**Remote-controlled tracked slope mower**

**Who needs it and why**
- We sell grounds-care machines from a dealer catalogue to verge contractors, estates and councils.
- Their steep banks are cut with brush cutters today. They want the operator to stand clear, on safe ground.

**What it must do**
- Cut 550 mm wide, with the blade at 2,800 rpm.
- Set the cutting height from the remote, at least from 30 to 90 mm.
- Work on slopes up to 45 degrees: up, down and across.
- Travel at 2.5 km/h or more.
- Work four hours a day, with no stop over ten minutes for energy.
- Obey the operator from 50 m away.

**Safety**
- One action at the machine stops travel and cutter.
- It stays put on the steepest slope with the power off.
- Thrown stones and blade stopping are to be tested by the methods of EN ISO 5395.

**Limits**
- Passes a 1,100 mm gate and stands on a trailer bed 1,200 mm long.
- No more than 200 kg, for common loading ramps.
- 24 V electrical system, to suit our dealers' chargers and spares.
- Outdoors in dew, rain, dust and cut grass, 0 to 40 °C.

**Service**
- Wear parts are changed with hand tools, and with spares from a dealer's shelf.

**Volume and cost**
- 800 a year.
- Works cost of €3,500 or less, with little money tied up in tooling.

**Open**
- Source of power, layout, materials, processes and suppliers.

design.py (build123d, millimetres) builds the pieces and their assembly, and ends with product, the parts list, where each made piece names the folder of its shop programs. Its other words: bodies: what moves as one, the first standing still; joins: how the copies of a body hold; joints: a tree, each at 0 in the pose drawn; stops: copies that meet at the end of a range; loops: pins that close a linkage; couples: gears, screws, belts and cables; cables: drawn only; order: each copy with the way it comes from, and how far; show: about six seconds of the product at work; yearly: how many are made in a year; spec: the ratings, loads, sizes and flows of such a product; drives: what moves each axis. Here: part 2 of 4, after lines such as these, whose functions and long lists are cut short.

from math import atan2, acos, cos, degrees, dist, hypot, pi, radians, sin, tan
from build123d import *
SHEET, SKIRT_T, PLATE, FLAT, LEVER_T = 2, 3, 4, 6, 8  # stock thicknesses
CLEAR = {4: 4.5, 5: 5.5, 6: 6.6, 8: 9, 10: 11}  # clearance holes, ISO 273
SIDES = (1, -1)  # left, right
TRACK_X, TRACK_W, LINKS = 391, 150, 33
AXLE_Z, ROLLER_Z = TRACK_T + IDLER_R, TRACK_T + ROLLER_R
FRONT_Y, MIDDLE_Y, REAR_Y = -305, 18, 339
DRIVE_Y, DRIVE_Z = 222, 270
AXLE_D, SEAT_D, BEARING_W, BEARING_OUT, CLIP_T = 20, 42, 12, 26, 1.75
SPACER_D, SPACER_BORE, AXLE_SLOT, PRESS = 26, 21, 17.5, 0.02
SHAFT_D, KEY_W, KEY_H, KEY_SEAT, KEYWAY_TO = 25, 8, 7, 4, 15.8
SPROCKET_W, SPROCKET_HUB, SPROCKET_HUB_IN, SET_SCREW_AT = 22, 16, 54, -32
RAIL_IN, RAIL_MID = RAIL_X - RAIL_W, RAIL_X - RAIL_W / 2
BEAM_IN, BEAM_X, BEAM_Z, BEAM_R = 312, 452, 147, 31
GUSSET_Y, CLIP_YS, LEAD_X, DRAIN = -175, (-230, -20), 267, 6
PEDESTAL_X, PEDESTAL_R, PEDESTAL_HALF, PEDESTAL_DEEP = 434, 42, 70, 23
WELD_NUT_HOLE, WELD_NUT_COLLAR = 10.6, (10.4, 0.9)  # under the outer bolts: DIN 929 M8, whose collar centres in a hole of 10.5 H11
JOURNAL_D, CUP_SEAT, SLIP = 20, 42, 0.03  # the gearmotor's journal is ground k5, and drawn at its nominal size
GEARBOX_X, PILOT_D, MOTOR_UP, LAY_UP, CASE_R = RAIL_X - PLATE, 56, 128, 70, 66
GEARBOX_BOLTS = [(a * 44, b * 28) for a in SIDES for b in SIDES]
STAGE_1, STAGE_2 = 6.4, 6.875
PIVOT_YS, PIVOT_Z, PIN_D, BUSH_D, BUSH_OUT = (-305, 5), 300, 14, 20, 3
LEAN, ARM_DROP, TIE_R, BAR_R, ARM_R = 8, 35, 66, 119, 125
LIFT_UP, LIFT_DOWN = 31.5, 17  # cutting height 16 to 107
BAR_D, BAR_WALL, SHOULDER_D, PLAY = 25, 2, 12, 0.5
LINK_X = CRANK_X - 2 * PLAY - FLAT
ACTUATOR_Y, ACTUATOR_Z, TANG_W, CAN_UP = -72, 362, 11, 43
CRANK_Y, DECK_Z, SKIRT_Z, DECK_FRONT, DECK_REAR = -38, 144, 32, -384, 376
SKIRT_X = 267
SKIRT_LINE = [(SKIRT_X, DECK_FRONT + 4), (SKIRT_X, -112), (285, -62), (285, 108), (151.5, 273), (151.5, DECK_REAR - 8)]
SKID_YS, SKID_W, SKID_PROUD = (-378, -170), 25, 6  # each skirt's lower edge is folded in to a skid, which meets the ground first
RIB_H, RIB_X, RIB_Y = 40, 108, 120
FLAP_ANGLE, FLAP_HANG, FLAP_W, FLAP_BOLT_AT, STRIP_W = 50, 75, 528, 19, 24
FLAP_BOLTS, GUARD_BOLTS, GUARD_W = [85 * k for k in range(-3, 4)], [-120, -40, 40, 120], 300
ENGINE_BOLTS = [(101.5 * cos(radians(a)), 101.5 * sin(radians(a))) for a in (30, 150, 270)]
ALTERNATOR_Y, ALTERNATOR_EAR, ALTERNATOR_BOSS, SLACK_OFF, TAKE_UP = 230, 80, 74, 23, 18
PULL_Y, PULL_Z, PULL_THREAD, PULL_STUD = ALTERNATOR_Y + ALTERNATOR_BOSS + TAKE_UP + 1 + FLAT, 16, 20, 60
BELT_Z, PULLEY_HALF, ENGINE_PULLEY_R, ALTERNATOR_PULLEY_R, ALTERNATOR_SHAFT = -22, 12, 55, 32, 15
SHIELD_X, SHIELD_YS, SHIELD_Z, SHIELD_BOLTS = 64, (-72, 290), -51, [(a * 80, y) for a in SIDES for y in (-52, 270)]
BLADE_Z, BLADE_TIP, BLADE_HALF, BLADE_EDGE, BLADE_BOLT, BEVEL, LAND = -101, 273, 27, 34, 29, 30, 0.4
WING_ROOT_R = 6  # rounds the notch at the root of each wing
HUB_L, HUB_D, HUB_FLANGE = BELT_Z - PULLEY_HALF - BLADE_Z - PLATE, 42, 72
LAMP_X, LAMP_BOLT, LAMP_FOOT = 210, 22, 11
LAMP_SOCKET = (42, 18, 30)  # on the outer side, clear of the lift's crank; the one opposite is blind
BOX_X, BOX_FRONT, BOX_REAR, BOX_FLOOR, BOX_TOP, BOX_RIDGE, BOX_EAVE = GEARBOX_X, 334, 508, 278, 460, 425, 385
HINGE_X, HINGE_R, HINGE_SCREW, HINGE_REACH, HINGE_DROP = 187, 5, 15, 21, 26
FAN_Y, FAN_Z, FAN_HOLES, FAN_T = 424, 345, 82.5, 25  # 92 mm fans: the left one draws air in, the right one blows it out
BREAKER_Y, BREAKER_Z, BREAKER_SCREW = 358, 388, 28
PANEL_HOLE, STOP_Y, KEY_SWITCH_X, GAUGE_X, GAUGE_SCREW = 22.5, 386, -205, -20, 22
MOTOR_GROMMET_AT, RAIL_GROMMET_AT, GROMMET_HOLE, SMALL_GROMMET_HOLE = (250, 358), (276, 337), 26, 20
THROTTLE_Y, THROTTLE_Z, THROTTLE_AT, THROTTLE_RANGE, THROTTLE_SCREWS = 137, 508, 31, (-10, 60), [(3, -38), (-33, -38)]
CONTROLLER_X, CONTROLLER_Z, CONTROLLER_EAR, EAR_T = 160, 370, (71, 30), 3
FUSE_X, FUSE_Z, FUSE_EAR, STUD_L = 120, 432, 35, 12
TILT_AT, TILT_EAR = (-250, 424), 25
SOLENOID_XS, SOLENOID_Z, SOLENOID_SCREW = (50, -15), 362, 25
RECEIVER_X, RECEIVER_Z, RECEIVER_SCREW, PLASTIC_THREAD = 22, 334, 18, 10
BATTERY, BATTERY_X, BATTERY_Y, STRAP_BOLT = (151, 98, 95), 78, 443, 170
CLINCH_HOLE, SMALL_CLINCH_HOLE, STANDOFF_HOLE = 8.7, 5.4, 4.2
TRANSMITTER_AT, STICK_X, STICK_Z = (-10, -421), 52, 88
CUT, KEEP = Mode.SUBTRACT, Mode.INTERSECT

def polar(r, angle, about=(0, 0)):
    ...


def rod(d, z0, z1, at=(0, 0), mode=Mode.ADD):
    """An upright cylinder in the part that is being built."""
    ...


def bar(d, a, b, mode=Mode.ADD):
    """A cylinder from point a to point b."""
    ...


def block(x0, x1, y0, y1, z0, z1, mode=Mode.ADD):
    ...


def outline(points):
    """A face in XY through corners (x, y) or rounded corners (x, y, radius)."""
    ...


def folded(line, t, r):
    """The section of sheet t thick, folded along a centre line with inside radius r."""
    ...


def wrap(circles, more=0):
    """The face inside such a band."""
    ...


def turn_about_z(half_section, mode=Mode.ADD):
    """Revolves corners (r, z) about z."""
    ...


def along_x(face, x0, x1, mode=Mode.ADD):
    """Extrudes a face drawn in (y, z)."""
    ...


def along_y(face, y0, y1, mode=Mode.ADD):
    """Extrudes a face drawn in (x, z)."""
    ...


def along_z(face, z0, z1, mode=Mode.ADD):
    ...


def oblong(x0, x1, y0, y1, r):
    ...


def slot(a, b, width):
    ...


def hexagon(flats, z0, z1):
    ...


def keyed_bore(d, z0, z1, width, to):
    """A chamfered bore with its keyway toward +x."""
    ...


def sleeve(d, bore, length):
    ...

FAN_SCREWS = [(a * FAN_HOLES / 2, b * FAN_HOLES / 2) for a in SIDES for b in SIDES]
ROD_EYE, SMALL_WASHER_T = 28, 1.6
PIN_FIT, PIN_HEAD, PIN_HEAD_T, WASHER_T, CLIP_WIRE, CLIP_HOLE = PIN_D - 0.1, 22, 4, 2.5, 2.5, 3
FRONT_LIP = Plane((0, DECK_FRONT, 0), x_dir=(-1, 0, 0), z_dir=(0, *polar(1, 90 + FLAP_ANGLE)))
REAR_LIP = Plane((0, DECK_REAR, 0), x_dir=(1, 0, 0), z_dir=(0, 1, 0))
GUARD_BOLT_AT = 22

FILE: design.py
def make_deck_top():
    half = [(x + 3, y) for x, y in SKIRT_LINE]
    corner = (DECK_FRONT + PLATE / 2 * tan(radians(FLAP_ANGLE / 2)), -PLATE / 2)
    with BuildPart() as deck:
        along_z(outline(half + [(-x, y) for x, y in half[::-1]]), -PLATE, 0)
        along_x(folded([(DECK_FRONT + 20, -PLATE / 2), corner, polar(32, 180 + FLAP_ANGLE, corner)], PLATE, PLATE), -half[0][0], half[0][0])
        along_x(folded([(DECK_REAR - 20, -PLATE / 2), (DECK_REAR - PLATE / 2, -PLATE / 2), (DECK_REAR - PLATE / 2, -35)], PLATE, PLATE), -half[-1][0], half[-1][0])
        for lip, xs, down in ((FRONT_LIP, FLAP_BOLTS, FLAP_BOLT_AT), (REAR_LIP, GUARD_BOLTS, GUARD_BOLT_AT)):
            for x in xs:
                bar(CLEAR[6], lip.from_local_coords((x, down, 1)), lip.from_local_coords((x, down, -PLATE - 1)), CUT)
        rod(90, -PLATE, 0, mode=CUT)
        for at in ENGINE_BOLTS:
            rod(CLEAR[8], -PLATE, 0, at, CUT)
        for x, width in ((0, 54), (ALTERNATOR_EAR, CLEAR[8]), (-ALTERNATOR_EAR, CLEAR[8])):
            along_z(slot((x, ALTERNATOR_Y - SLACK_OFF), (x, ALTERNATOR_Y + TAKE_UP), width), -PLATE, 0, CUT)
        for at in SHIELD_BOLTS:
            rod(CLINCH_HOLE, -PLATE, 0, at, CUT)
    return deck.part


SKID_Z = SKIRT_Z - DECK_Z
SKIRT_EDGE = SKID_Z + SKID_PROUD


def make_left_skirt():
    """Its nose runs on under the lip and beside the flap, and shuts the front corner against thrown stones"""
    inner, outer, (y0, y1) = SKIRT_X - SKIRT_T / 2, SKIRT_X + SKIRT_T / 2, SKID_YS
    lip = (DECK_FRONT + PLATE * tan(radians(FLAP_ANGLE / 2)), -PLATE)
    lip_end = polar(31, 180 + FLAP_ANGLE, lip)
    knee = (lip_end[0] - 11, lip_end[1] - 4)
    toe = (knee[0] + (SKIRT_EDGE - knee[1]) / tan(radians(FLAP_HANG)), SKIRT_EDGE)
    with BuildPart() as skirt:
        along_z(folded([(SKIRT_X, DECK_FRONT + 20), *SKIRT_LINE[1:]], SKIRT_T, PLATE), SKIRT_EDGE, -PLATE)
        along_x(outline([(DECK_FRONT + 20, -PLATE), (*lip, PLATE + 1), lip_end, knee, (*toe, 3), (DECK_FRONT + 20, SKIRT_EDGE)]), inner, outer)
        along_y(folded([(SKIRT_X, SKIRT_EDGE + 5), (SKIRT_X, SKID_Z + SKIRT_T / 2), (outer - SKID_W, SKID_Z + SKIRT_T / 2)], SKIRT_T, SKIRT_T), y0, y1)
        for y, way in ((y0, -1), (y1, 1)):
            block(inner, outer, y, y + way * SKIRT_T, SKIRT_EDGE, SKIRT_EDGE + SKIRT_T, CUT)  # bend relief
            along_z(outline([(outer - SKID_W, y), (outer - 10, y), (outer - SKID_W, y - way * 30)]), SKID_Z, SKID_Z + SKIRT_T, CUT)
    return skirt.part


def make_right_skirt():
    with BuildPart() as skirt:
        add(mirror(make_left_skirt(), Plane.YZ, mode=Mode.PRIVATE))
    return skirt.part


def deck_rib(half):
    with BuildPart() as rib:
        block(-half, half, 0, RIB_H, -PLATE / 2, PLATE / 2)
    return rib.part


def make_front_rib():
    """Under the deck, from skirt to skirt."""
    return deck_rib(SKIRT_X - SKIRT_T / 2)


def make_rear_rib():
    """On the deck, from hanger to hanger: the belt passes beneath it."""
    return deck_rib(LINK_X)


def make_side_rib():
    """Under the deck, beside the engine's bolts; it runs out behind the rear rib."""
    with BuildPart() as rib:
        along_z(outline([(PLATE / 2 - RIB_Y, 0), (RIB_Y + 30, 0), (RIB_Y + 30, 8), (RIB_Y - 10, RIB_H), (PLATE / 2 - RIB_Y, RIB_H)]), -PLATE / 2, PLATE / 2)
    return rib.part


def make_belt_lug():
    with BuildPart() as lug:
        along_z(outline([(-20, -PULL_Z), (20, -PULL_Z), (12, 13, 8), (-12, 13, 8)]), -FLAT, 0)
        rod(CLEAR[8], -FLAT, 0, mode=CUT)
    return lug.part


def make_front_flap():
    """Lies on the front lip and hangs down from it."""
    knee = (43, PLATE / 2)
    with BuildPart() as flap:
        along_x(folded([(4, PLATE / 2), knee, polar(87, FLAP_ANGLE - FLAP_HANG, knee)], PLATE, 40), -FLAP_W / 2, FLAP_W / 2)
        for x in FLAP_BOLTS:
            rod(CLEAR[6], 0, PLATE, (x, FLAP_BOLT_AT), CUT)
    return flap.part


def make_rear_flap():
    with BuildPart() as flap:
        along_z(oblong(-GUARD_W / 2, GUARD_W / 2, 9, DECK_Z - SKIRT_Z, 3), 0, PLATE)
        for x in GUARD_BOLTS:
            rod(CLEAR[6], 0, PLATE, (x, GUARD_BOLT_AT), CUT)
    return flap.part


def clamp_strip(width, bolts):
    with BuildPart() as strip:
        along_z(oblong(-width / 2, width / 2, -STRIP_W / 2, STRIP_W / 2, 6), 0, SKIRT_T)
        for x in bolts:
            rod(CLEAR[6], 0, SKIRT_T, (x, 0), CUT)
    return strip.part


def make_front_strip():
    return clamp_strip(FLAP_W + 6, FLAP_BOLTS)


def make_rear_strip():
    return clamp_strip(GUARD_W, GUARD_BOLTS)


# ISO 4183 grooves SPZ (width at the top and at the foot), for a cogged belt XPZ that passes 2.6 kW: 34 degrees up to a datum diameter of 80, and 38 above it
ALTERNATOR_GROOVE, ENGINE_GROOVE, GROOVE_DEEP, BELT_H = (9.7, 3), (9.9, 2.3), 11, 8
ALTERNATOR_KEY, ALTERNATOR_KEYWAY_TO = 5, 9.8


def pulley(radius, top, foot):
    h, c = PULLEY_HALF, 0.6
    turn_about_z([(0, -h), (radius - c, -h), (radius, c - h), (radius, -top / 2), (radius - GROOVE_DEEP, -foot / 2), (radius - GROOVE_DEEP, foot / 2),
                  (radius, top / 2), (radius, h - c), (radius - c, h), (0, h)])


def make_engine_pulley():
    with BuildPart() as wheel:
        pulley(ENGINE_PULLEY_R, *ENGINE_GROOVE)
        keyed_bore(SHAFT_D, -PULLEY_HALF, PULLEY_HALF, KEY_W, KEYWAY_TO)
    return wheel.part


def make_alternator_pulley():
    with BuildPart() as wheel:
        pulley(ALTERNATOR_PULLEY_R, *ALTERNATOR_GROOVE)
        keyed_bore(ALTERNATOR_SHAFT, -PULLEY_HALF, PULLEY_HALF, ALTERNATOR_KEY, ALTERNATOR_KEYWAY_TO)
    return wheel.part


def make_v_belt():
    path = wrap([(0, 0, ENGINE_PULLEY_R), (0, ALTERNATOR_Y, ALTERNATOR_PULLEY_R)]).outer_wire()
    top, foot = ALTERNATOR_GROOVE[0] / 2, (ENGINE_GROOVE[0] - (ENGINE_GROOVE[0] - ENGINE_GROOVE[1]) * BELT_H / GROOVE_DEEP) / 2
    start = path.position_at(0)
    inward = Vector(0, 0, 1).cross(path.tangent_at(0))
    with BuildPart() as belt:
        section = Plane(start, x_dir=inward, z_dir=path.tangent_at(0)) * outline([(0, -top), (BELT_H, -foot), (BELT_H, foot), (0, top)])
        sweep(section, path)
    return belt.part


HUB_FLANGE_T, BLADE_WASHER_T = 12, 2.5


def make_blade_hub():
    with BuildPart() as hub:
        turn_about_z([(0, 0), (HUB_FLANGE / 2, 0), (HUB_FLANGE / 2, HUB_FLANGE_T), (HUB_D / 2, HUB_FLANGE_T, 3), (HUB_D / 2, HUB_L - 0.6), (HUB_D / 2 - 0.6, HUB_L), (0, HUB_L)])
        keyed_bore(SHAFT_D, 0, HUB_L, KEY_W, KEYWAY_TO)
        for k in SIDES:
            rod(6, 0, HUB_FLANGE_T + 3, (0, k * BLADE_BOLT), CUT)
    return hub.part


def blade_blank():
    """Cut and formed: a raised wing behind each cutting edge."""
    half = [(150, -BLADE_HALF), (170, -BLADE_EDGE), (BLADE_TIP, -BLADE_EDGE), (BLADE_TIP, 4), (190, 4), (190, -2, WING_ROOT_R), (178, -2, 5), (135, BLADE_HALF, 40)]
    with BuildPart() as blade:
        along_z(outline(half + [(-p[0], -p[1], *p[2:]) for p in half]), 0, PLATE)
        for k in SIDES:
            along_x(folded([(0, PLATE / 2), (k * 10, PLATE / 2), (k * 35, PLATE / 2 + 25 * tan(radians(30)))], PLATE, 20), *sorted((k * 190, k * BLADE_TIP)))
            rod(CLEAR[6], 0, PLATE, (k * BLADE_BOLT, 0), CUT)
        rod(9.8, 0, PLATE, mode=CUT)
    return blade.part


def make_blade():
    run = (PLATE - LAND) / tan(radians(BEVEL))
    with BuildPart() as blade:
        add(blade_blank())
        for k in SIDES:
            along_x(outline([(-k * BLADE_EDGE, LAND), (k * (run - BLADE_EDGE), PLATE), (-k * BLADE_EDGE, PLATE)]), *sorted((k * 140, k * BLADE_TIP)), CUT)
    return blade.part


def make_belt_shield():
    """A pan, shut all round and up to the deck, with two drain holes."""
    top, floor, side, (front, rear) = -PLATE - SHEET / 2, SHIELD_Z + SHEET / 2, SHIELD_X + SHEET / 2, SHIELD_YS
    rim, corner, tab = -PLATE - PLAY, SHIELD_Z + 3 * SHEET, 12
    with BuildPart() as shield:
        along_y(folded([(-side, rim), (-side, floor), (side, floor), (side, rim)], SHEET, SHEET), front + 2 * SHEET, rear - 2 * SHEET)
        along_x(folded([(front - SHEET / 2, rim), (front - SHEET / 2, floor), (rear + SHEET / 2, floor), (rear + SHEET / 2, rim)], SHEET, SHEET), 2 * SHEET - SHIELD_X, SHIELD_X - 2 * SHEET)
        for y, way in ((front, -1), (rear, 1)):
            block(PLAY - SHIELD_X, SHIELD_X - PLAY, y, y + way * SHEET, corner, rim)
        for s in SIDES:
            block(s * SHIELD_X, s * (SHIELD_X + SHEET), front - SHEET, rear + SHEET, corner, rim)
        for x, y in SHIELD_BOLTS:
            s = 1 if x > 0 else -1
            block(s * SHIELD_X, x, y - tab - SHEET, y + tab + SHEET, top - 5, 0, CUT)  # bend relief
            along_y(folded([(s * side, top - 10), (s * side, top), (x + s * 11, top)], SHEET, SHEET), y - tab, y + tab)
            rod(CLEAR[6], top - SHEET, top + SHEET, (x, y), CUT)
        for d, y in ((HUB_D + 4, 0), (DRAIN, front + 16), (DRAIN, rear - 16)):
            rod(d, SHIELD_Z, SHIELD_Z + SHEET, (0, y), CUT)
    return shield.part


# ---------------------------------------------------------------- bought: gearmotor (z outward along the output shaft, from the mounting face; y up)
MOTOR_AT, LAY_AT = (0, MOTOR_UP), (0, LAY_UP)
CASE_DEEP, CASE_SEAM, MOTOR_FRONT, MOTOR_BACK, CAP_BACK = -92, -50, -115, -189, -209
CASE_BOSSES = [(s * (CASE_R + 7), y) for s in SIDES for y in (66, 110)] + [polar(CASE_R + 7, a, MOTOR_AT) for a in (32, 148)]
COVER_UP, FILL_PLUG_AT, FLANGE_ANGLES, CAP_ANGLES = (0, 90), (38, CASE_SEAM - 20), (0, 180, 215, 325), range(0, 360, 60)
SPROCKET_AT = TRACK_X - GEARBOX_X
JOURNAL_AT = PEDESTAL_X - PEDESTAL_DEEP - GEARBOX_X
OUTPUT_BEARINGS, LAY_BEARINGS, ROTOR_BEARINGS = (-2, -88), (-18, -88), (-108, -205)
BRAKE_D, BRAKE_BORE, BRAKE_FROM, BRAKE_TO = 84, 44, -111, -94  # a spring-applied brake holds the slope when the power is off


def make_motor_brake():
    return sleeve(BRAKE_D, BRAKE_BORE, BRAKE_TO - BRAKE_FROM)


def make_gearcase():
    with BuildPart() as case:
        along_z(slot((0, 0), MOTOR_AT, 2 * CASE_R), CASE_DEEP, CASE_SEAM)
        along_z(slot((0, 0), COVER_UP, 2 * CASE_R), CASE_SEAM, 0)
        chamfer(case.edges().group_by(Axis.Z)[0] + case.edges().group_by(Axis.Z)[-1], 5)
        along_z(slot((0, 0), MOTOR_AT, 2 * CASE_R + 3), CASE_SEAM - 3, CASE_SEAM + 3)
        rod(2 * CASE_R - 6, MOTOR_FRONT, CASE_DEEP, MOTOR_AT)
        turn_about_z([(0, 0), (PILOT_D / 2, 0), (PILOT_D / 2, 21), (PILOT_D / 2 - 1, 22), (0, 22)])
        for at in CASE_BOSSES:
            rod(17, CASE_SEAM - 26, CASE_SEAM + 22, at)
        for angle in FLANGE_ANGLES:
            rod(13, MOTOR_FRONT, CASE_DEEP + 6, polar(CASE_R - 1, angle, MOTOR_AT))
        bar(22, (-CASE_R - 4, *FILL_PLUG_AT), (CASE_R + 4, *FILL_PLUG_AT))  # bosses for the oil plug
        for y in (88, 132):
            block(-CASE_R - 3, CASE_R + 3, y - 2, y + 2, CASE_DEEP + 5, CASE_SEAM)
        for y in (-24, 0, 24):
            block(-44, 44, COVER_UP[1] + y - 2, COVER_UP[1] + y + 2, 0, 3)
        along_z(slot((0, 0), MOTOR_AT, 2 * CASE_R - 7), CASE_DEEP + 18, CASE_SEAM - 2, CUT)
        along_z(slot((0, 0), COVER_UP, 2 * CASE_R - 7), CASE_SEAM - 2, -20, CUT)
        rod(2 * CASE_R - 20, MOTOR_FRONT, MOTOR_FRONT + 4, MOTOR_AT, CUT)
        rod(36, CASE_DEEP + 4, 22, mode=CUT)
        rod(18, MOTOR_FRONT, CASE_DEEP + 18, MOTOR_AT, CUT)
        rod(18, CASE_DEEP + 4, -6, LAY_AT, CUT)
        for z in OUTPUT_BEARINGS:
            rod(55, z, z + 13, mode=CUT)
        for z, at in (*[(z, LAY_AT) for z in LAY_BEARINGS], (ROTOR_BEARINGS[0], MOTOR_AT)):
            rod(35, z, z + 11, at, CUT)
        rod(47, 14, 22, mode=CUT)
        add(make_motor_brake().moved(Pos(*MOTOR_AT, BRAKE_FROM)), mode=CUT)
        for at in GEARBOX_BOLTS:
            rod(8, -18, 0, at, CUT)
    return case.part


def make_output_seal():
    """A shaft seal 30 x 47 x 7, its lip drawn as it lies free."""
    with BuildPart() as seal:
        turn_about_z([(23.5, 0), (23.5, 7), (16, 7), (16, 4), (13.9, 2.6), (13.9, 1.4), (16, 0)])
    return seal.part


def make_case_screw():
    """The flanged head of a screw that closes a bought housing."""
    with BuildPart() as head:
        rod(13, 0, 1.5)
        hexagon(9, 1.5, 6)
    return head.part


def make_small_screw():
    """The cross-recessed head of a small screw in a bought housing."""
    with BuildPart() as head:
        turn_about_z([(0, 0), (4, 0), (4, 3, 1.5), (0, 3)])
        with PolarLocations(0, 2, angular_range=180):
            block(-2.2, 2.2, -0.5, 0.5, 1.5, 3, CUT)
    return head.part


def make_oil_plug():
    with BuildPart() as plug:
        rod(19, 0, 2)
        hexagon(14, 2, 9)
    return plug.part


PLUG_L = 14


def make_plug(d, length):
    """A round plug with a grip ring and a key; its leads leave at z = length."""
    with BuildPart() as plug:
        turn_about_z([(0, 0), (d / 2 + 1, 0), (d / 2 + 1, length / 2), (d / 2, length / 2), (d / 2, length, 1), (0, length)])
        block(0, d / 2 + 2, -1.5, 1.5, 0, length / 2)
    return plug.part


# The motor's socket stands on the rear of its cap: three phases, Hall encoder and brake
SOCKET_AT, SOCKET_MOUTH, MOTOR_PLUG_L = (307.5 - DRIVE_Y, MOTOR_GROMMET_AT[1] - DRIVE_Z - MOTOR_UP), MOTOR_BACK + 10, 26
SOCKET_R = hypot(*SOCKET_AT)


def make_motor_socket():
    with BuildPart() as socket:
        rod(26, MOTOR_BACK - 14, SOCKET_MOUTH, (SOCKET_R, 0))
        block(55, SOCKET_R, -9, 9, MOTOR_BACK - 9, MOTOR_BACK)
        rod(126, MOTOR_BACK - 9, MOTOR_BACK, mode=CUT)
    return socket.part


def make_motor_body():
    with BuildPart() as body:
        along_z(outline([polar(r, 12 * k + a) for k in range(30) for r, a in ((57, 0), (64, 2.5), (64, 5), (57, 7.5))]), MOTOR_BACK, MOTOR_FRONT)
        rod(106, MOTOR_BACK, MOTOR_FRONT, mode=CUT)
    return body.part


def make_motor_cap():
    with BuildPart() as cap:
        turn_about_z([(53, MOTOR_BACK), (63, MOTOR_BACK), (63, MOTOR_BACK - 9), (57, MOTOR_BACK - 10), (52, CAP_BACK + 2), (42, CAP_BACK + 2), (40, CAP_BACK), (0, CAP_BACK),
                      (0, ROTOR_BEARINGS[1] - 1), (12, ROTOR_BEARINGS[1] - 1), (12, ROTOR_BEARINGS[1]), (17.5, ROTOR_BEARINGS[1]), (17.5, MOTOR_BACK - 4), (53, MOTOR_BACK - 4)])
        for angle in CAP_ANGLES:
            rod(13, MOTOR_BACK - 10, MOTOR_BACK, polar(62, angle))
        with PolarLocations(52, 24, 7.5):
            block(-5, 5, -1.5, 1.5, CAP_BACK + 1, MOTOR_BACK - 8)
    return cap.part


def make_motor_stator():
    """Twelve wound teeth"""
    with BuildPart() as stator:
        rod(106, MOTOR_BACK + 12, MOTOR_FRONT - 12)
        with PolarLocations(40, 12):
            block(-6, 6, -7, 7, MOTOR_BACK + 3, MOTOR_FRONT - 3)
        rod(63, MOTOR_BACK, MOTOR_FRONT, mode=CUT)
    return stator.part


PINION_1, PINION_2 = (MOTOR_UP - LAY_UP) / (1 + STAGE_1), LAY_UP / (1 + STAGE_2)  # pitch radii; the teeth aren't drawn


def make_motor_rotor():
    with BuildPart() as rotor:
        rod(14.96, ROTOR_BEARINGS[1], -70)
        rod(17, ROTOR_BEARINGS[1] + 11.2, ROTOR_BEARINGS[0] - 0.2)
        rod(62, MOTOR_BACK + 12, MOTOR_FRONT - 12)
        rod(BRAKE_D - 2, BRAKE_FROM - 3.2, BRAKE_FROM - 0.2)
        rod(2 * PINION_1 - 0.4, -72, -54)
    return rotor.part


def make_layshaft():
    with BuildPart() as shaft:
        rod(14.96, LAY_BEARINGS[1] + 0.5, LAY_BEARINGS[0] + 10.5)
        rod(17, LAY_BEARINGS[1] + 11.2, LAY_BEARINGS[0] - 0.2)
        rod(2 * PINION_1 * STAGE_1 - 0.4, -70, -56)
        rod(2 * PINION_2 - 0.4, -56, -22)
    return shaft.part


def key_seat(d, width, deep, z0, z1):
    """A seat for a round-ended key, on the +x side of a shaft."""
    along_x(slot((0, z0 + width / 2), (0, z1 - width / 2), width - PRESS), d / 2 - deep, d, CUT)


SPROCKET_KEY_L, CRANK_KEY_L, ALTERNATOR_KEY_L, SHAFT_FIT = 63, 56, 18, SHAFT_D - 0.03
SPROCKET_KEY_AT = SPROCKET_AT + (SPROCKET_HUB - SPROCKET_HUB_IN) / 2

def make_output_shaft():
    hub_end = SPROCKET_AT + SPROCKET_HUB
    with BuildPart() as shaft:
        turn_about_z([(0, OUTPUT_BEARINGS[1] + 0.5), (14.98, OUTPUT_BEARINGS[1] + 0.5), (14.98, OUTPUT_BEARINGS[1] + 13.2), (17, OUTPUT_BEARINGS[1] + 13.2), (17, -48), (PINION_2 * STAGE_2 - 0.2, -48),
                      (PINION_2 * STAGE_2 - 0.2, -26), (17, -26), (17, OUTPUT_BEARINGS[0] - 0.2), (14.98, OUTPUT_BEARINGS[0] - 0.2), (14.98, SPROCKET_AT - SPROCKET_HUB_IN),
                      (SHAFT_FIT / 2, SPROCKET_AT - SPROCKET_HUB_IN), (SHAFT_FIT / 2, hub_end), (11.95, hub_end), (11.95, hub_end + 1.3), (SHAFT_FIT / 2, hub_end + 1.3),
                      (SHAFT_FIT / 2, JOURNAL_AT - 0.5), (SHAFT_FIT / 2 - 0.5, JOURNAL_AT), (JOURNAL_D / 2, JOURNAL_AT), (JOURNAL_D / 2, JOURNAL_AT + BEARING_W),
                      (JOURNAL_D / 2 - 1, JOURNAL_AT + BEARING_W + 1), (0, JOURNAL_AT + BEARING_W + 1)])
        key_seat(SHAFT_D, KEY_W, KEY_SEAT, SPROCKET_KEY_AT - SPROCKET_KEY_L / 2, SPROCKET_KEY_AT + SPROCKET_KEY_L / 2)
    return shaft.part


def make_key(width, high, length):
    """DIN 6885 A, its seat at x = 0."""
    with BuildPart() as key:
        along_x(slot((0, (width - length) / 2), (0, (length - width) / 2), width), 0, high)
    return key.part


# ---------------------------------------------------------------- bought: actuator (z forward along the rod, from its rear pin; y up)
TIE_AT = [polar(TIE_R, 90 - LEAN, (y, PIVOT_Z)) for y in PIVOT_YS]
HANGER_AT = [polar(ARM_R, -ARM_DROP, (y, PIVOT_Z)) for y in PIVOT_YS]
BAR_AT = polar(BAR_R, 90 - LEAN, (PIVOT_YS[0], PIVOT_Z))
ACTUATOR_L = dist(TIE_AT[0], (ACTUATOR_Y, ACTUATOR_Z))
ACTUATOR_WAY = (0, (TIE_AT[0][0] - ACTUATOR_Y) / ACTUATOR_L, (TIE_AT[0][1] - ACTUATOR_Z) / ACTUATOR_L)
STROKE = [int(10 * (dist(polar(TIE_R, 90 - LEAN + a, (PIVOT_YS[0], PIVOT_Z)), (ACTUATOR_Y, ACTUATOR_Z)) - ACTUATOR_L)) / 10 for a in (-LIFT_DOWN, LIFT_UP)]
GEAR_BACK, GEAR_FRONT, CAN_END, BARREL_END, ROD_D = 24, 53, 151, 178, 20


def make_actuator_gearbox():
    can = (0, CAN_UP)
    with BuildPart() as case:
        along_z(wrap([(-10, -10, 10), (10, -10, 10), (*can, 22)]), GEAR_BACK, GEAR_FRONT)
        chamfer(case.edges().group_by(Axis.Z)[0], 3)
        along_z(wrap([(-10, -10, 10), (10, -10, 10), (*can, 22)], 0.8), GEAR_BACK + 15, GEAR_BACK + 18)
        along_z(oblong(-21, 21, -20, 19, 6), GEAR_FRONT, GEAR_FRONT + 14)
        along_x(slot((0, 0), (0, GEAR_BACK), 20), -TANG_W / 2, TANG_W / 2)
        bar(8.2, (-TANG_W, 0, 0), (TANG_W, 0, 0), CUT)
        add(Solid.revolve(Plane.XZ * outline([(0, GEAR_FRONT), (21.5, GEAR_FRONT), (21.5, CAN_END, 2), (10, CAN_END), (9, CAN_END + 9, 3), (0, CAN_END + 9)]), 360, Axis.Z).moved(Pos(*can)))
        rod(12, GEAR_BACK - 4, GEAR_BACK, can)  # socket
        for k in SIDES:
            rod(8, GEAR_BACK + 3, GEAR_FRONT, (k * 20, 22))  # bosses of the gearbox's screws
    return case.part


def make_actuator_barrel():
    with BuildPart() as barrel:
        along_z(oblong(-17, 17, -17, 17, 9), GEAR_FRONT + 14, BARREL_END)
        for a in SIDES:
            for b in SIDES:
                rod(8, GEAR_FRONT + 14, BARREL_END, (a * 15, b * 13))
        along_z(oblong(-20, 20, -19, 19, 7), BARREL_END - 8, BARREL_END)
        rod(ROD_D + 0.1, GEAR_FRONT + 14, BARREL_END, mode=CUT)
    return barrel.part


def make_actuator_rod():
    with BuildPart() as ram:
        rod(ROD_D, GEAR_FRONT + 14 - STROKE[0], ACTUATOR_L)
        rod(ROD_EYE, BARREL_END - STROKE[0] + 2, ACTUATOR_L + 12)
        rod(23, ACTUATOR_L - 8, ACTUATOR_L + 12, mode=CUT)
        bar(8.2, (-20, 0, ACTUATOR_L), (20, 0, ACTUATOR_L), CUT)
    return ram.part


# ---------------------------------------------------------------- bought: engine (about the crankshaft, its foot at z = 0, the cylinder toward -y)
SHROUD_FOOT, SHROUD_TOP, GUARD_TOP = 140, 222, 265
SHROUD_PLAN = [(-55, -222, 28), (55, -222, 28), (0, 0, 113)]
CRANK_SHOULDER, CRANK_END, UNF = BELT_Z + PULLEY_HALF, -80, 9.525
CENTRE_BOLT_L, CENTRE_BOLT_THREAD = 44.45, 25.4  # ASME B18.2.1, 1 3/4 in long with 1 in of thread: its plain shank centres the blade and ends short of the crankshaft
CRANK_KEY_AT = CRANK_SHOULDER - 6 - CRANK_KEY_L / 2
FLOAT_BOWL, ENGINE_SOCKET = (125, -214, 36), (-40, 90, 76)  # the socket is for ignition and fuel valve


def make_crankcase():
    with BuildPart() as case:
        turn_about_z([(0, -PLATE), (44.8, -PLATE), (44.8, 0), (88, 0), (92, 36), (97, 36), (97, 46), (92, 46), (92, SHROUD_FOOT - 10, 14), (30, SHROUD_FOOT - 10), (30, SHROUD_FOOT + 8), (0, SHROUD_FOOT + 8)])
        for at in ENGINE_BOLTS:
            along_z(slot(at, (at[0] * 0.7, at[1] * 0.7), 26), 0, 22)
            rod(8, 0, 22, at, CUT)
        along_y(oblong(-40, 40, 44, 124, 24), -250, -70)
        extrude([Plane.XZ.offset(112 + 10.5 * k) * oblong(-58, 58, 30, SHROUD_FOOT - 2, 14) for k in range(13)], 3.5, dir=(0, 1, 0))  # cooling fins
        along_y(oblong(-52, 52, 36, 132, 12), -262, -250)
        along_y(oblong(-46, 46, 42, 126, 18), -288, -262)  # valve cover
        along_y(oblong(-26, 26, 66, 102, 8), -291, -288)
        bar(30, (-50, -222, 84), (-92, -222, 84))  # exhaust port
        bar(30, (50, -215, 90), (104, -215, 90))  # inlet and carburettor
        along_z(oblong(100, 150, -238, -190, 8), 68, 116)
        rod(44, FLOAT_BOWL[2], 68, FLOAT_BOWL[:2])
        bar(16, (-40, 70, ENGINE_SOCKET[2]), ENGINE_SOCKET)
        along_z(slot((-80, 20), (-128, 34), 40), 108, 128)  # starter's bracket
        rod(150, 12, SHROUD_FOOT - 22, mode=CUT)
        rod(30.1, -PLATE, SHROUD_FOOT + 8, mode=CUT)
    return case.part


def make_fuel_valve():
    """Under the float bowl; it shuts the main jet unless it has current"""
    with BuildPart() as valve:
        hexagon(14, -5, 0)
        turn_about_z([(0, -5), (11, -5), (11, -26, 2), (0, -26)])
    return valve.part


def make_crankshaft():
    with BuildPart() as crank:
        turn_about_z([(0, CRANK_END), (SHAFT_FIT / 2 - 1, CRANK_END), (SHAFT_FIT / 2, CRANK_END + 1), (SHAFT_FIT / 2, CRANK_SHOULDER), (15, CRANK_SHOULDER), (15, 12.2), (24, 12.2), (24, 20), (15, 20),
                      (15, SHROUD_FOOT + 8.2), (84, SHROUD_FOOT + 8.2), (84, SHROUD_FOOT + 36), (30, SHROUD_FOOT + 36), (30, SHROUD_TOP + 14), (0, SHROUD_TOP + 14)])
        for z in (52, 100):
            along_z(wrap([(0, -28, 22), (0, 12, 44)]), z, z + 14)  # crank webs
        rod(30, 66, 100, (0, -28))
        with PolarLocations(62, 18):
            block(-20, 20, -1.2, 1.2, SHROUD_FOOT + 36, SHROUD_FOOT + 60)  # the flywheel's fan
        key_seat(SHAFT_D, KEY_W, KEY_SEAT, CRANK_KEY_AT - CRANK_KEY_L / 2, CRANK_KEY_AT + CRANK_KEY_L / 2)
        rod(UNF, CRANK_END, CRANK_END + 30, mode=CUT)
    return crank.part


def make_engine_shroud():
    roof = Plane((0, -70, SHROUD_TOP), x_dir=(1, 0, 0), z_dir=(0, -sin(radians(10)), cos(radians(10)))).shift_origin((0, 0, SHROUD_TOP + 70 * tan(radians(10))))
    belt_line = SHROUD_FOOT + 42
    with BuildPart() as shroud:
        along_z(wrap(SHROUD_PLAN), SHROUD_FOOT, belt_line)
        loft([wrap(SHROUD_PLAN).moved(Pos(0, 0, belt_line)), roof * wrap(SHROUD_PLAN, -9)], ruled=True)
        loft([roof.offset(-1) * outline([(-48, -222, 9), (48, -222, 9), (78, -60, 9), (-78, -60, 9)]), roof.offset(6) * outline([(-38, -212, 9), (38, -212, 9), (66, -60, 9), (-66, -60, 9)])], ruled=True)
        block(-130, 130, -130, 130, SHROUD_TOP, SHROUD_TOP + 60, CUT)
        for s in SIDES:
            for k in range(3):
                extrude(roof.offset(1) * slot((s * (78 - k), -84 - 13 * k), (s * (87 - k), -79 - 13 * k), 4), -4, mode=CUT)
        rod(196, SHROUD_FOOT, SHROUD_TOP - 16, mode=CUT)
        rod(176, SHROUD_FOOT, SHROUD_TOP, mode=CUT)
        along_z(oblong(-66, 66, -232, -60, 14), SHROUD_FOOT, belt_line - 3, CUT)
        block(-66, 66, -244, -233, SHROUD_FOOT - 2, SHROUD_FOOT)
    return shroud.part


GUARD_TURN = 28
GUARD_SCREWS = [polar(99, GUARD_TURN + 120 * k) for k in range(3)]


def make_recoil_guard():
    high = GUARD_TOP - SHROUD_TOP
    with BuildSketch() as louvres:
        with GridLocations(0, 8, 1, 13):
            Rectangle(150, 4.5)
        Circle(69, mode=KEEP)
        Circle(37, mode=CUT)
        Polygon((3, 0), polar(160, -58, (3, 0)), polar(160, 58, (3, 0)), align=None, mode=KEEP)
    window = lambda z: Solid.make_box(30, 15.4 - z / 9, 6, Plane((72, z / 18 - 7.7, z)))
    with BuildPart() as guard:
        turn_about_z([(0, high), (79, high, 5), (99, 3), (106, 3), (106, 0), (95, 0), (76.5, high - 3), (0, high - 3)])
        rod(68, high, high + 1)
        with PolarLocations(99, 6, GUARD_TURN):
            rod(13.2, 3, high, mode=CUT)
        extrude([Location((0, 0, high - 4), (0, 0, a)) * f for a in (20, 140, 260) for f in louvres.faces()], 5, dir=(0, 0, 1), mode=CUT)
        add([Rot(0, 0, GUARD_TURN + 60 * bay + 13.5 + 11 * k) * window(z) for bay in range(6) for k in range(4) for z in (5, 12.5, 20, 27.5)], mode=CUT)
    return guard.part


def make_starter_grip():
    with BuildPart() as grip:
        bar(18, (-83, 93, SHROUD_TOP + 66), (-37, 93, SHROUD_TOP + 40))
        fillet(grip.edges().filter_by(GeomType.CIRCLE), 4)
        bar(15, (-62, 52, SHROUD_TOP + 16), (-62, 93, SHROUD_TOP + 54))
        turn_about_z([(0, SHROUD_TOP), (106, SHROUD_TOP), (106, SHROUD_TOP + 3), (99, SHROUD_TOP + 3), (79, GUARD_TOP), (0, GUARD_TOP)], CUT)
    return grip.part


FILLER_AT = (106, 108)


def make_fuel_tank():
    with BuildPart() as tank:
        along_z(outline([(62, 50, 12), (136, 66, 22), (136, 142, 24), (-70, 152, 30), (-70, 80, 12)]), 96, SHROUD_TOP - 18)
        fillet(tank.edges().group_by(Axis.Z)[0] + tank.edges().group_by(Axis.Z)[-1], 9)
        along_z(wrap(SHROUD_PLAN), SHROUD_FOOT, SHROUD_TOP, CUT)
        rod(186, 90, SHROUD_FOOT, mode=CUT)
        rod(50, SHROUD_TOP - 20, SHROUD_TOP + 8, FILLER_AT)
        along_z(slot(FILLER_AT, (FILLER_AT[0] + 10, FILLER_AT[1] - 2), 56), SHROUD_TOP - 6, SHROUD_TOP - 2)
        along_z(slot((FILLER_AT[0] + 36, FILLER_AT[1] - 6), (FILLER_AT[0] + 44, FILLER_AT[1] - 8), 18) - slot((FILLER_AT[0] + 42, FILLER_AT[1] - 8), (FILLER_AT[0] + 44, FILLER_AT[1] - 8), 11), SHROUD_TOP - 6, SHROUD_TOP - 2)
        add(Solid.revolve(Plane.XZ * outline([(0, SHROUD_TOP + 6), (30, SHROUD_TOP + 6), (30, SHROUD_TOP + 34, 5), (0, SHROUD_TOP + 34)]), 360, Axis.Z).moved(Pos(*FILLER_AT)))
        with Locations(FILLER_AT), PolarLocations(30, 12):
            block(-1.2, 1.2, -1.5, 1.5, SHROUD_TOP + 7, SHROUD_TOP + 26)
    return tank.part


def make_air_filter():
    with BuildPart() as box:
        along_z(outline([(86, -222, 20), (172, -222, 28), (186, -130, 40), (168, -28, 34), (116, -28, 16)]), 116, 180)
        fillet(box.edges().group_by(Axis.Z)[-1], 14)
        along_z(outline([(86, -225, 20), (174, -225, 30), (189, -130, 42), (170, -25, 36), (116, -25, 16)]), 132, 138)
        along_z(outline([polar(r, 60 * k + a, (138, -100)) for k in range(6) for r, a in ((17, 0), (17, 26), (13, 36), (13, 50))]), 180, 190)
        along_z(wrap(SHROUD_PLAN), SHROUD_FOOT - 2, SHROUD_TOP, CUT)
    return box.part


def make_silencer():
    with BuildPart() as box:
        along_x(oblong(-282, -140, 24, 150, 22), -176, -92)
        fillet(box.edges().group_by(Axis.X)[0], 16)
        along_z(wrap(SHROUD_PLAN), SHROUD_FOOT - 2, SHROUD_TOP, CUT)
        bar(30, (-130, -290, 74), (-130, -270, 74))
        bar(22, (-130, -290, 74), (-130, -262, 74), CUT)
        for k in range(5):
            block(-178, -173, -250 + 18 * k, -242 + 18 * k, 52, 122, CUT)
    return box.part


STARTER_AT = (-128, 34)


def make_starter_motor():
    with BuildPart() as motor:
        rod(56, 24, 108, STARTER_AT)
        fillet(motor.edges().group_by(Axis.Z)[0], 6)
        bar(10, (STARTER_AT[0], STARTER_AT[1] + 20, 90), (STARTER_AT[0], STARTER_AT[1] + 38, 90))
    return motor.part


def make_throttle_bracket():
    """The governor plate, with the clamp for the throttle cable."""
    with BuildPart() as plate:
        block(86, 150, -14, 44, 110, 113)
        block(122, 125, -6, 40, 113, 166)
        block(122, 152, 14, 40, 163, 166)
        rod(10, 166, 172, (140, 27))
        block(131, 149, 26, 28, 172, 180)
        rod(184, 110, 113, mode=CUT)
    return plate.part


def make_alternator():
    with BuildPart() as case:
        turn_about_z([(0, -8), (24, -8), (26, 0), (52, 0), (60, 10), (60, 44), (57, 44), (57, 66), (60, 66), (60, 100, 10), (44, 104), (42, 116, 4), (0, 116)])
        along_z(slot((-ALTERNATOR_EAR, 0), (ALTERNATOR_EAR, 0), 24), 0, 18)
        block(-10, 10, 50, ALTERNATOR_BOSS, PULL_Z - 10, PULL_Z + 10)
        with PolarLocations(58, 16, 11):
            block(-4, 4, -3, 3, 72, 92, CUT)
        rod(96, 22, 92, mode=CUT)
        rod(20.1, -8, 108, mode=CUT)
        for k in SIDES:
            rod(8, 0, 18, (k * ALTERNATOR_EAR, 0), CUT)
            rod(8, 116, 126, (k * 20, 22))
        bar(8, (0, ALTERNATOR_BOSS - PULL_THREAD - 2, PULL_Z), (0, ALTERNATOR_BOSS, PULL_Z), CUT)
    return case.part


ALTERNATOR_NUT_Z = BELT_Z - PULLEY_HALF


def make_alternator_rotor():
    r = ALTERNATOR_SHAFT / 2 - 0.015
    with BuildPart() as rotor:
        turn_about_z([(0, ALTERNATOR_NUT_Z - 13), (6, ALTERNATOR_NUT_Z - 13), (6, ALTERNATOR_NUT_Z + 1), (r, ALTERNATOR_NUT_Z + 1), (r, CRANK_SHOULDER), (10, CRANK_SHOULDER), (10, 22.2), (16, 22.2), (16, 30), (47, 30),
                      (47, 84), (16, 84), (16, 91.8), (10, 91.8), (10, 106), (0, 106)])
        key_seat(ALTERNATOR_SHAFT, ALTERNATOR_KEY, 3, BELT_Z - ALTERNATOR_KEY_L / 2, BELT_Z + ALTERNATOR_KEY_L / 2)
    return rotor.part


# ---------------------------------------------------------------- bought: lamps, throttle, transmitter
LAMP_LENSES = [(x, z) for x in range(-35, 36, 14) for z in (30, 44, 58)]


def make_lamp():
    with BuildPart() as lamp:
        along_y(oblong(-45, 45, 17, 71, 5), -12, 8)
        for x in range(-36, 37, 9):
            block(x - 1.5, x + 1.5, 8, 28, 20, 68)
        along_y(oblong(-42, 42, 21, 67, 3), -12, -9, CUT)
        bar(14, (-LAMP_SOCKET[0], *LAMP_SOCKET[1:]), LAMP_SOCKET)
        block(-32, 32, -10, 10, 0, LAMP_FOOT)
        block(-10, 10, -8, 8, LAMP_FOOT, 17)
        for k in SIDES:
            rod(8, 0, LAMP_FOOT, (k * LAMP_BOLT, 0), CUT)
    return lamp.part


def make_lamp_reflector():
    with BuildPart() as reflector:
        along_y(oblong(-42, 42, 21, 67, 3), -14, -9)
        for x, z in LAMP_LENSES:
            with Locations(Plane((x, -12, z), z_dir=(0, -1, 0))):
                Cone(2, 6.5, 4, mode=CUT)
    return reflector.part


THROTTLE_R, THROTTLE_T, THROTTLE_L = 41, 26, 154


def make_throttle_housing():
    low, high = (THROTTLE_AT + a for a in THROTTLE_RANGE)
    with BuildPart() as housing:
        along_z(outline([(-THROTTLE_R, -46), (THROTTLE_R, -46), (THROTTLE_R, THROTTLE_R, THROTTLE_R), (-THROTTLE_R, THROTTLE_R, THROTTLE_R)]), 0, THROTTLE_T)
        chamfer(housing.edges().group_by(Axis.Z)[-1], 3)
        along_z(outline([polar(7, low - 90), polar(90, low, polar(7, low - 90)), polar(90, high, polar(7, high + 90)), polar(7, high + 90)]), 9, 17, CUT)
        rod(32, 9, 17, mode=CUT)
        rod(10, 9, 17)
        along_z(outline([polar(7, 60 * k) for k in range(6)]), 0, 1.5, CUT)
        bar(9, (32, -46, 13), (32, -66, 13))
        for at in THROTTLE_SCREWS:
            rod(5, 0, 9, at, CUT)
    return housing.part


def make_throttle_lever():
    with BuildPart() as lever:
        rod(30, 9.05, 16.95)
        block(0, 48, -7, 7, 9.05, 16.95)
        block(48, 78, -7, 7, 5, 21)
        block(54, 70, -7, 7, 9, 17, CUT)
        bar(14, (78, 0, 13), (86, 0, 13))
        bar(9, (86, 0, 13), (THROTTLE_L, 0, 13))
        rod(10.05, 0, 20, mode=CUT)
    return lever.part


def make_throttle_knob():
    with BuildPart() as knob:
        turn_about_z([(0, 0), (10, 0), (22, 10, 6), (22, 28, 6), (14, 29), (13, 38, 4), (0, 38)])
        with PolarLocations(25, 6):
            rod(12, 0, 38, mode=CUT)
    return knob.part


# The transmitter stands on its feet at z = 0, its face at y = 0
def transmitter_outline(less=0):
    half = [(74 - less, 4 + less, 16), (85 - less, 84, 60), (83 - less, 136 - less, 16), (36, 148 - less, 20)]
    return outline(half + [(-p[0], *p[1:]) for p in half[::-1]])


TRANSMITTER_SCREEN = outline([(-18, 116, 3), (-18, 84), (-11, 76), (11, 76), (18, 84), (18, 116, 3)])
HANDLE_AT, HANDLE_HALF = (0, 35, 126), 44


def make_transmitter_case():
    with BuildPart() as case:
        along_y(transmitter_outline(), 3, 42)
        fillet(case.edges().group_by(Axis.Y)[0] + case.edges().group_by(Axis.Y)[-1], 5)
        along_y(outline([(-77, 58, 10), (-44, 50, 8), (44, 50, 8), (77, 58, 10), (77, 110, 10), (30, 130, 8), (-30, 130, 8), (-77, 110, 10)]), 0, 4)
        loft([Plane.XY.offset(138) * oblong(-40, 40, 2, 36, 6), Plane.XY.offset(166) * oblong(-27, 27, 8, 30, 6)], ruled=True)  # the aerial's hump
        along_y(oblong(-34, 34, 10, 44, 2), 1.5, 4)
        along_y(oblong(-11, 11, 58, 70, 5), -2, 1)
        for s in SIDES:
            block(s * 50, s * 64, 4, 40, 0, 8)
            bar(48, (s * STICK_X, 0, STICK_Z), (s * STICK_X, 12, STICK_Z), CUT)
            bar(7, (s * 90, 26, 44), (s * 76, 26, 44), CUT)
            along_y(oblong(s * 24 - 3, s * 24 + 3, 74, 96, 2), -2, 1)  # trims
            along_y(oblong(s * 34 - 11, s * 34 + 11, 55, 61, 2), -2, 1)
            for z in (16, 28, 40):
                block(s * 54, s * 90, 2, 4.2, z, z + 2, CUT)
        along_y(TRANSMITTER_SCREEN, 0, 1, CUT)
        along_y(oblong(-6, 6, 62, 66, 1.5), -2, 0, CUT)  # the neck strap's eye
        along_y(outline([(-30, 146, 2), (30, 146, 2), (22, 160, 3), (-22, 160, 3)]), 0, 7.5, CUT)  # a sunk panel on the hump
        for s in SIDES:
            rod(4, HANDLE_AT[2], 150, (s * HANDLE_HALF, HANDLE_AT[1]), CUT)
    return case.part


def make_transmitter_gimbal():
    with BuildPart() as gimbal:
        turn_about_z([(0, 0), (24, 0), (24, 12), (22.5, 12), (17, 4), (0, 4)])
        block(-14, 14, -7, 7, 4, 7)
    return gimbal.part


def make_transmitter_stick():
    with BuildPart() as stick:
        turn_about_z([(0, 0), (2, 0), (2, 12), (4, 13), (4, 19), (3, 20), (4, 21), (4, 28), (0, 28)])
    return stick.part


def make_transmitter_toggle():
    with BuildPart() as toggle:
        hexagon(9, 0, 2)
        rod(6, 2, 6)
        bar(3.5, (0, 0, 5), (0, 6, 19))
    return toggle.part


def make_transmitter_knob():
    with BuildPart() as knob:
        turn_about_z([(0, 0), (7, 0), (6, 12, 1.5), (0, 12)])
    return knob.part


def make_transmitter_screen():
    with BuildPart() as screen:
        along_y(TRANSMITTER_SCREEN, 0.3, 1)
    return screen.part


def make_transmitter_keypad():
    with BuildPart() as pad:
        along_z(oblong(-7, 7, -18, 18, 3), 0, 0.8)
        for y in (-11, 0, 11):
            rod(9, 0.8, 1.6, (0, y))
    return pad.part


def make_transmitter_handle():
    with BuildPart() as handle:
        with BuildLine() as path:
            FilletPolyline((-HANDLE_HALF, 0, 0), (-HANDLE_HALF, 0, 42), (HANDLE_HALF, 0, 42), (HANDLE_HALF, 0, 0), radius=8)
        with BuildSketch(Plane((-HANDLE_HALF, 0, 0))):
            Circle(2)
        sweep(path=path.line)
    return handle.part


# ---------------------------------------------------------------- bought: electrics (each stands on z = 0, on its panel)
def make_battery():
    length, width, high = BATTERY
    with BuildPart() as battery:
        along_z(oblong(-length / 2, length / 2, -width / 2, width / 2, 3), 0, high)
        for k in SIDES:
            rod(12, high, high + 6, (14 - length / 2, k * 32))  # screw terminals under their boots
    return battery.part


def make_motor_controller():
    with BuildPart() as case:
        block(-65, 65, -40, 40, 0, 34)
        for y in range(-36, 37, 8):
            block(-65, 65, y - 1.2, y + 1.2, 34, 40)
        x, y = CONTROLLER_EAR
        along_z(oblong(-x - 6, x + 6, y - 8, y + 8, 3), 0, EAR_T)
        for k in SIDES:
            rod(CLEAR[4], 0, EAR_T, (k * x, y), CUT)
    return case.part


def make_fuse_holder():
    with BuildPart() as holder:
        along_z(oblong(-FUSE_EAR - 6, FUSE_EAR + 6, -7, 7, 3), 0, EAR_T)
        along_z(oblong(-28, 28, -12, 12, 4), 0, 26)
        for k in SIDES:
            rod(CLEAR[4], 0, EAR_T, (k * FUSE_EAR, 0), CUT)
    return holder.part


def make_tilt_switch():
    with BuildPart() as switch:
        along_z(oblong(-TILT_EAR - 6, TILT_EAR + 6, -7, 7, 3), 0, EAR_T)
        along_z(oblong(-18, 18, -11, 11, 3), 0, 18)
        for k in SIDES:
            rod(CLEAR[4], 0, EAR_T, (k * TILT_EAR, 0), CUT)
    return switch.part


def make_solenoid():
    with BuildPart() as solenoid:
        along_z(oblong(-31, 31, -9, 9, 3), 0, 7)
        bar(36, (0, -16, 20), (0, 18, 20))
        along_y(oblong(-21, 21, 2, 38, 5), 18, 32)
        for k in SIDES:
            bar(6, (k * 13, 32, 22), (k * 13, 48, 22))
            bar(10, (k * 13, 32, 22), (k * 13, 37, 22))
            rod(4, 0, 7, (k * SOLENOID_SCREW, 0), CUT)
        bar(4, (0, 32, 32), (0, 42, 32))
    return solenoid.part


def make_receiver():
    with BuildPart() as receiver:
        along_z(oblong(-24, 24, -12, 12, 3), 0, 15)
        bar(2, (-18, 12, 11), (-18, 44, 11))
        for k in SIDES:
            rod(4, 0, PLASTIC_THREAD, (k * RECEIVER_SCREW, 0), CUT)
    return receiver.part


def make_fan():
    with BuildPart() as fan:
        along_z(oblong(-46, 46, -46, 46, 5), 0, FAN_T)
        rod(88, 0, FAN_T, mode=CUT)
        rod(34, 2, FAN_T)
        with PolarLocations(0, 2, angular_range=180):
            block(-45, 45, -2, 2, FAN_T - 3, FAN_T)
        with PolarLocations(29, 7), Locations(Location((0, 0, 11), (35, 0, 0))):
            Box(26, 20, 1.2)
        for at in FAN_SCREWS:
            rod(CLEAR[4], 0, FAN_T, at, CUT)
    return fan.part


def make_breaker():
    with BuildPart() as breaker:
        along_x(outline([(-38, 0), (38, 0), (38, 20), (23, 20), (23, 30), (-23, 30), (-23, 20), (-38, 20)]), -18, 18)
        block(-13, 13, -17, 17, -7, 0)
        block(-0.4, 0.4, -38, 38, 18, 30, CUT)
        for k in SIDES:
            rod(4, 0, PLASTIC_THREAD, (0, k * BREAKER_SCREW), CUT)
            for x in (-9, 9):
                rod(7, 15, 20, (x, k * 31), CUT)
    return breaker.part


def make_breaker_toggle():
    with BuildPart() as toggle:
        along_x(outline([(-8, 30), (4, 30), (10, 39), (5, 41)]), -16, 16)
    return toggle.part


def make_switch_body(d, deep):
    """What lies behind the panel, screwed on the 22 mm neck."""
    with BuildPart() as body:
        rod(d, -deep, 0)
        rod(22, -12, 0, mode=CUT)
    return body.part


def switch_neck():
    rod(22, -12, 0)


def make_stop_button_collar():
    with BuildPart() as collar:
        switch_neck()
        turn_about_z([(0, 0), (30, 0), (30, 2), (16, 4), (15, 12), (0, 12)])
    return collar.part


def make_stop_button():
    with BuildPart() as button:
        turn_about_z([(0, 12), (13, 12), (13, 19), (20, 21), (20, 31, 4), (8, 33), (0, 33)])
    return button.part


def make_power_switch():
    with BuildPart() as switch:
        switch_neck()
        rod(29, 0, 8)
        along_z(oblong(-4, 4, -13, 13, 3), 8, 22)
    return switch.part


def make_isolator_key():
    with BuildPart() as key:
        switch_neck()
        rod(30, 0, 6)
        rod(14, 6, 24)
        along_z(folded([(-6, -10), (22, -8), (32, 26)], 11, 12), 16, 25)
    return key.part


def make_gauge():
    with BuildPart() as gauge:
        along_z(oblong(-30, 30, -17, 17, 3), 0, 12)
        along_z(oblong(-17, 17, -11, 11, 1), 11, 12, CUT)
        for k in SIDES:
            rod(4, 0, PLASTIC_THREAD, (k * GAUGE_SCREW, 0), CUT)
    return gauge.part


def make_grommet(hole, leads):
    r = hole / 2
    with BuildPart() as grommet:
        turn_about_z([(0, 2), (r + 2, 2), (r + 2, 0), (r, 0), (r, -SHEET), (r + 1, -SHEET), (r, -SHEET - 2), (0, -SHEET - 2)])
        for x, y, d in leads:
            rod(d, -SHEET - 2, 2, (x, y), CUT)
    return grommet.part


def make_cable_tie(bundle):
    """Drawn tight round the bundle behind a grommet, it takes the pull."""
    with BuildPart() as tie:
        rod(bundle + 3, 0, 4.8)
        block(-3.5, 3.5, bundle / 2, bundle / 2 + 6, 0, 6)
        rod(bundle, 0, 6, mode=CUT)
    return tie.part


LEAD_D, CLIP_BAND = 7, 1
P_CLIP_W, P_CLIP_HOLE = 15, 6.4  # DIN 3016: the band for an M6 bolt


def make_p_clip():
    """Its bolt at the origin, the lead toward -x."""
    x, y, z = LEAD_X - RAIL_MID, P_CLIP_W / 2, LEAD_D / 2 + CLIP_BAND
    with BuildPart() as clip:
        bar(LEAD_D + 2 * CLIP_BAND, (x, -y, z), (x, y, z))
        block(x + 1, 8, -y, y, 0, 2 * CLIP_BAND)
        bar(LEAD_D, (x, -y, z), (x, y, z), CUT)
        rod(P_CLIP_HOLE, 0, 2 * CLIP_BAND, mode=CUT)
    return clip.part


SUNK_D, SUNK_H = 8.96, 2.48  # ISO 10642 M4


def countersunk_hole(at, way):
    with Locations(Plane(at, z_dir=way)):
        CounterSinkHole(CLEAR[4] / 2, SUNK_D / 2, HINGE_R + 1, 90)


# The hinge turns about x; the fixed leaf hangs on the box's wall, and its heel stops the lid upright
def make_hinge_fixed_leaf():
    with BuildPart() as leaf:
        block(-25, 25, -1, HINGE_R, -HINGE_DROP - 7, -HINGE_R - 0.5)
        for k in SIDES:
            bar(2 * HINGE_R, (k * 12.1, 0, 0), (k * 25, 0, 0))
            block(k * 12.1, k * 25, -1, HINGE_R - 1, -HINGE_R - 1, 0)
            block(k * 12.1, k * 25, -4, 0, 0, HINGE_R + 5)
            countersunk_hole((k * HINGE_SCREW, -1, -HINGE_DROP), (0, -1, 0))
        bar(4, (-25, 0, 0), (25, 0, 0))
    return leaf.part


def make_hinge_moving_leaf():
    with BuildPart() as leaf:
        block(-25, 25, HINGE_R + 0.5, HINGE_REACH + 16, -HINGE_R, 0)
        bar(2 * HINGE_R, (-12, 0, 0), (12, 0, 0))
        block(-12, 12, 0, HINGE_R + 1, -HINGE_R, 0)
        bar(4.05, (-12, 0, 0), (12, 0, 0), CUT)
        for k in SIDES:
            countersunk_hole((k * HINGE_SCREW, HINGE_REACH, 0), (0, 0, 1))
    return leaf.part


# ---------------------------------------------------------------- bought: fasteners
HEX = {4: (7, 2.8, 3.2, 5), 6: (10, 4, 5.2, 7), 8: (13, 5.3, 6.8, 9.2), 10: (16, 6.4, 8.4, 11.4), 12: (18, 7.5, 10.8, 14), 16: (24, 10, 14.8, 19.6)}  # flats, head, nut, lock nut
FLANGES = {6: (14, 10, 6), 8: (17.5, 13, 8), 10: (22, 15, 9), 12: (26, 18, 12)}  # DIN 6921 and 6923: flange, flats, height


def make_hex_bolt(d, length, shank=None, plain=0, head=None):
    flats, high, *_ = HEX[head or round(d)]
    with BuildPart() as bolt:
        hexagon(flats, 0, high)
        rod(d, -length, 0)
        if shank:
            rod(shank, -plain, 0)
    return bolt.part


def flanged_hexagon(d):
    flange, flats, high = FLANGES[d]
    turn_about_z([(0, 0), (flange / 2, 0), (flange / 2, 1), (flats / 2 - 1, 2.4), (0, 2.4)])
    hexagon(flats, 1, high)


def make_flange_bolt(d, length):
    with BuildPart() as bolt:
        flanged_hexagon(d)
        rod(d, -length, 0)
    return bolt.part


def make_flange_nut(d):
    with BuildPart() as nut:
        flanged_hexagon(d)
        rod(d, 0, 20, mode=CUT)
    return nut.part


def make_nut(d, locking=False):
    flats, _, high, with_insert = HEX[d]
    with BuildPart() as nut:
        hexagon(flats, 0, high)
        if locking:
            rod(0.85 * flats, high, with_insert)
        rod(d, 0, with_insert, mode=CUT)
    return nut.part


def make_pan_screw(d, length):
    r, high = {3: (2.8, 2.4), 4: (4, 3.1), 5: (4.75, 3.7)}[d]
    with BuildPart() as screw:
        turn_about_z([(0, -length), (d / 2, -length), (d / 2, 0), (r, 0), (r, high, high / 2), (0, high)])
    return screw.part


def make_sunk_screw(length):
    with BuildPart() as screw:
        turn_about_z([(0, -length), (2, -length), (2, -SUNK_H), (SUNK_D / 2, 0), (0, 0)])
    return screw.part


def make_weld_nut():
    collar, high = WELD_NUT_COLLAR
    with BuildPart() as nut:
        hexagon(14, 0, 6.5)
        rod(collar, -high, 0)
        rod(8, -high, 6.5, mode=CUT)
    return nut.part


def make_threaded_rod(d, z0, z1):
    with BuildPart() as stud:
        rod(d, z0, z1)
    return stud.part


def make_clinch_nut(d):
    shank, body, high = {4: (SMALL_CLINCH_HOLE, 7.9, 2), 6: (CLINCH_HOLE, 11, 4)}[d]
    with BuildPart() as nut:
        turn_about_z([(d / 2, -0.9), (shank / 2, -0.9), (shank / 2, 0), (body / 2, 0), (body / 2, high), (d / 2, high)])
    return nut.part


def make_circlip(outside, bore, thick):
    with BuildPart() as clip:
        rod(outside, 0, thick)
        rod(bore, 0, thick, mode=CUT)
        block(-outside, 0, -3, 3, 0, thick, CUT)
    return clip.part


def make_r_clip():
    hug = (PIN_FIT + CLIP_WIRE) / 2
    with BuildPart() as clip:
        with BuildLine() as path:
            FilletPolyline((0, -20), (0, 36), (11, 36), (11, 24), (4.5, 10), (hug, 4), (hug, -4), (4.5, -10), (10, -20), radius=4)
        with BuildSketch(Plane((0, -20, 0), z_dir=(0, 1, 0))):
            Circle(CLIP_WIRE / 2)
        sweep(path=path.line)
    return clip.part


# ---------------------------------------------------------------- where each copy stands
X, Y, Z = Vector(1, 0, 0), Vector(0, 1, 0), Vector(0, 0, 1)


def facing(at, z, x=None):
    return Plane(at, x_dir=x, z_dir=z).location


def outward(s, x, y, z):
    """On side s, its z pointing away from the middle and its y up."""
    return facing((s * x, y, z), X * s, Y * s)


def inward(s, x, y, z):
    return facing((s * x, y, z), X * -s, Y * -s)


def upright(s, x, thick, y, z, lean=0):
    """A flat piece from x outward, the same way round on both sides."""
    return outward(1, x if s > 0 else -x - thick, y, z) * Rot(0, 0, -lean)


def inside_wall(x, z):
    return facing((x, BOX_FRONT + SHEET, z), Y, -X)


def outside_wall(x, z, out=0):
    return facing((x, BOX_FRONT - out, z), -Y, X)


OVER = Rot(180, 0, 0)
STATIONS = {f"{side} {wheel}": (s, y, z) for side, s in (("left", 1), ("right", -1))
            for wheel, y, z in (("front idler", FRONT_Y, AXLE_Z), ("roller", MIDDLE_Y, ROLLER_Z), ("rear idler", REAR_Y, AXLE_Z))}
WHEELS = list(STATIONS.values())
BOLTED = [w for w in WHEELS if w[1] != FRONT_Y]
TENSIONERS = [facing((s * x, FRONT_Y, AXLE_Z), X * s * out, Y) for s in SIDES for x, out in ((BEAM_X, 1), (BEAM_IN, -1))]
GEARBOXES = [outward(s, GEARBOX_X, DRIVE_Y, DRIVE_Z) for s in SIDES]
MOTORS = [g * Pos(*MOTOR_AT) for g in GEARBOXES]
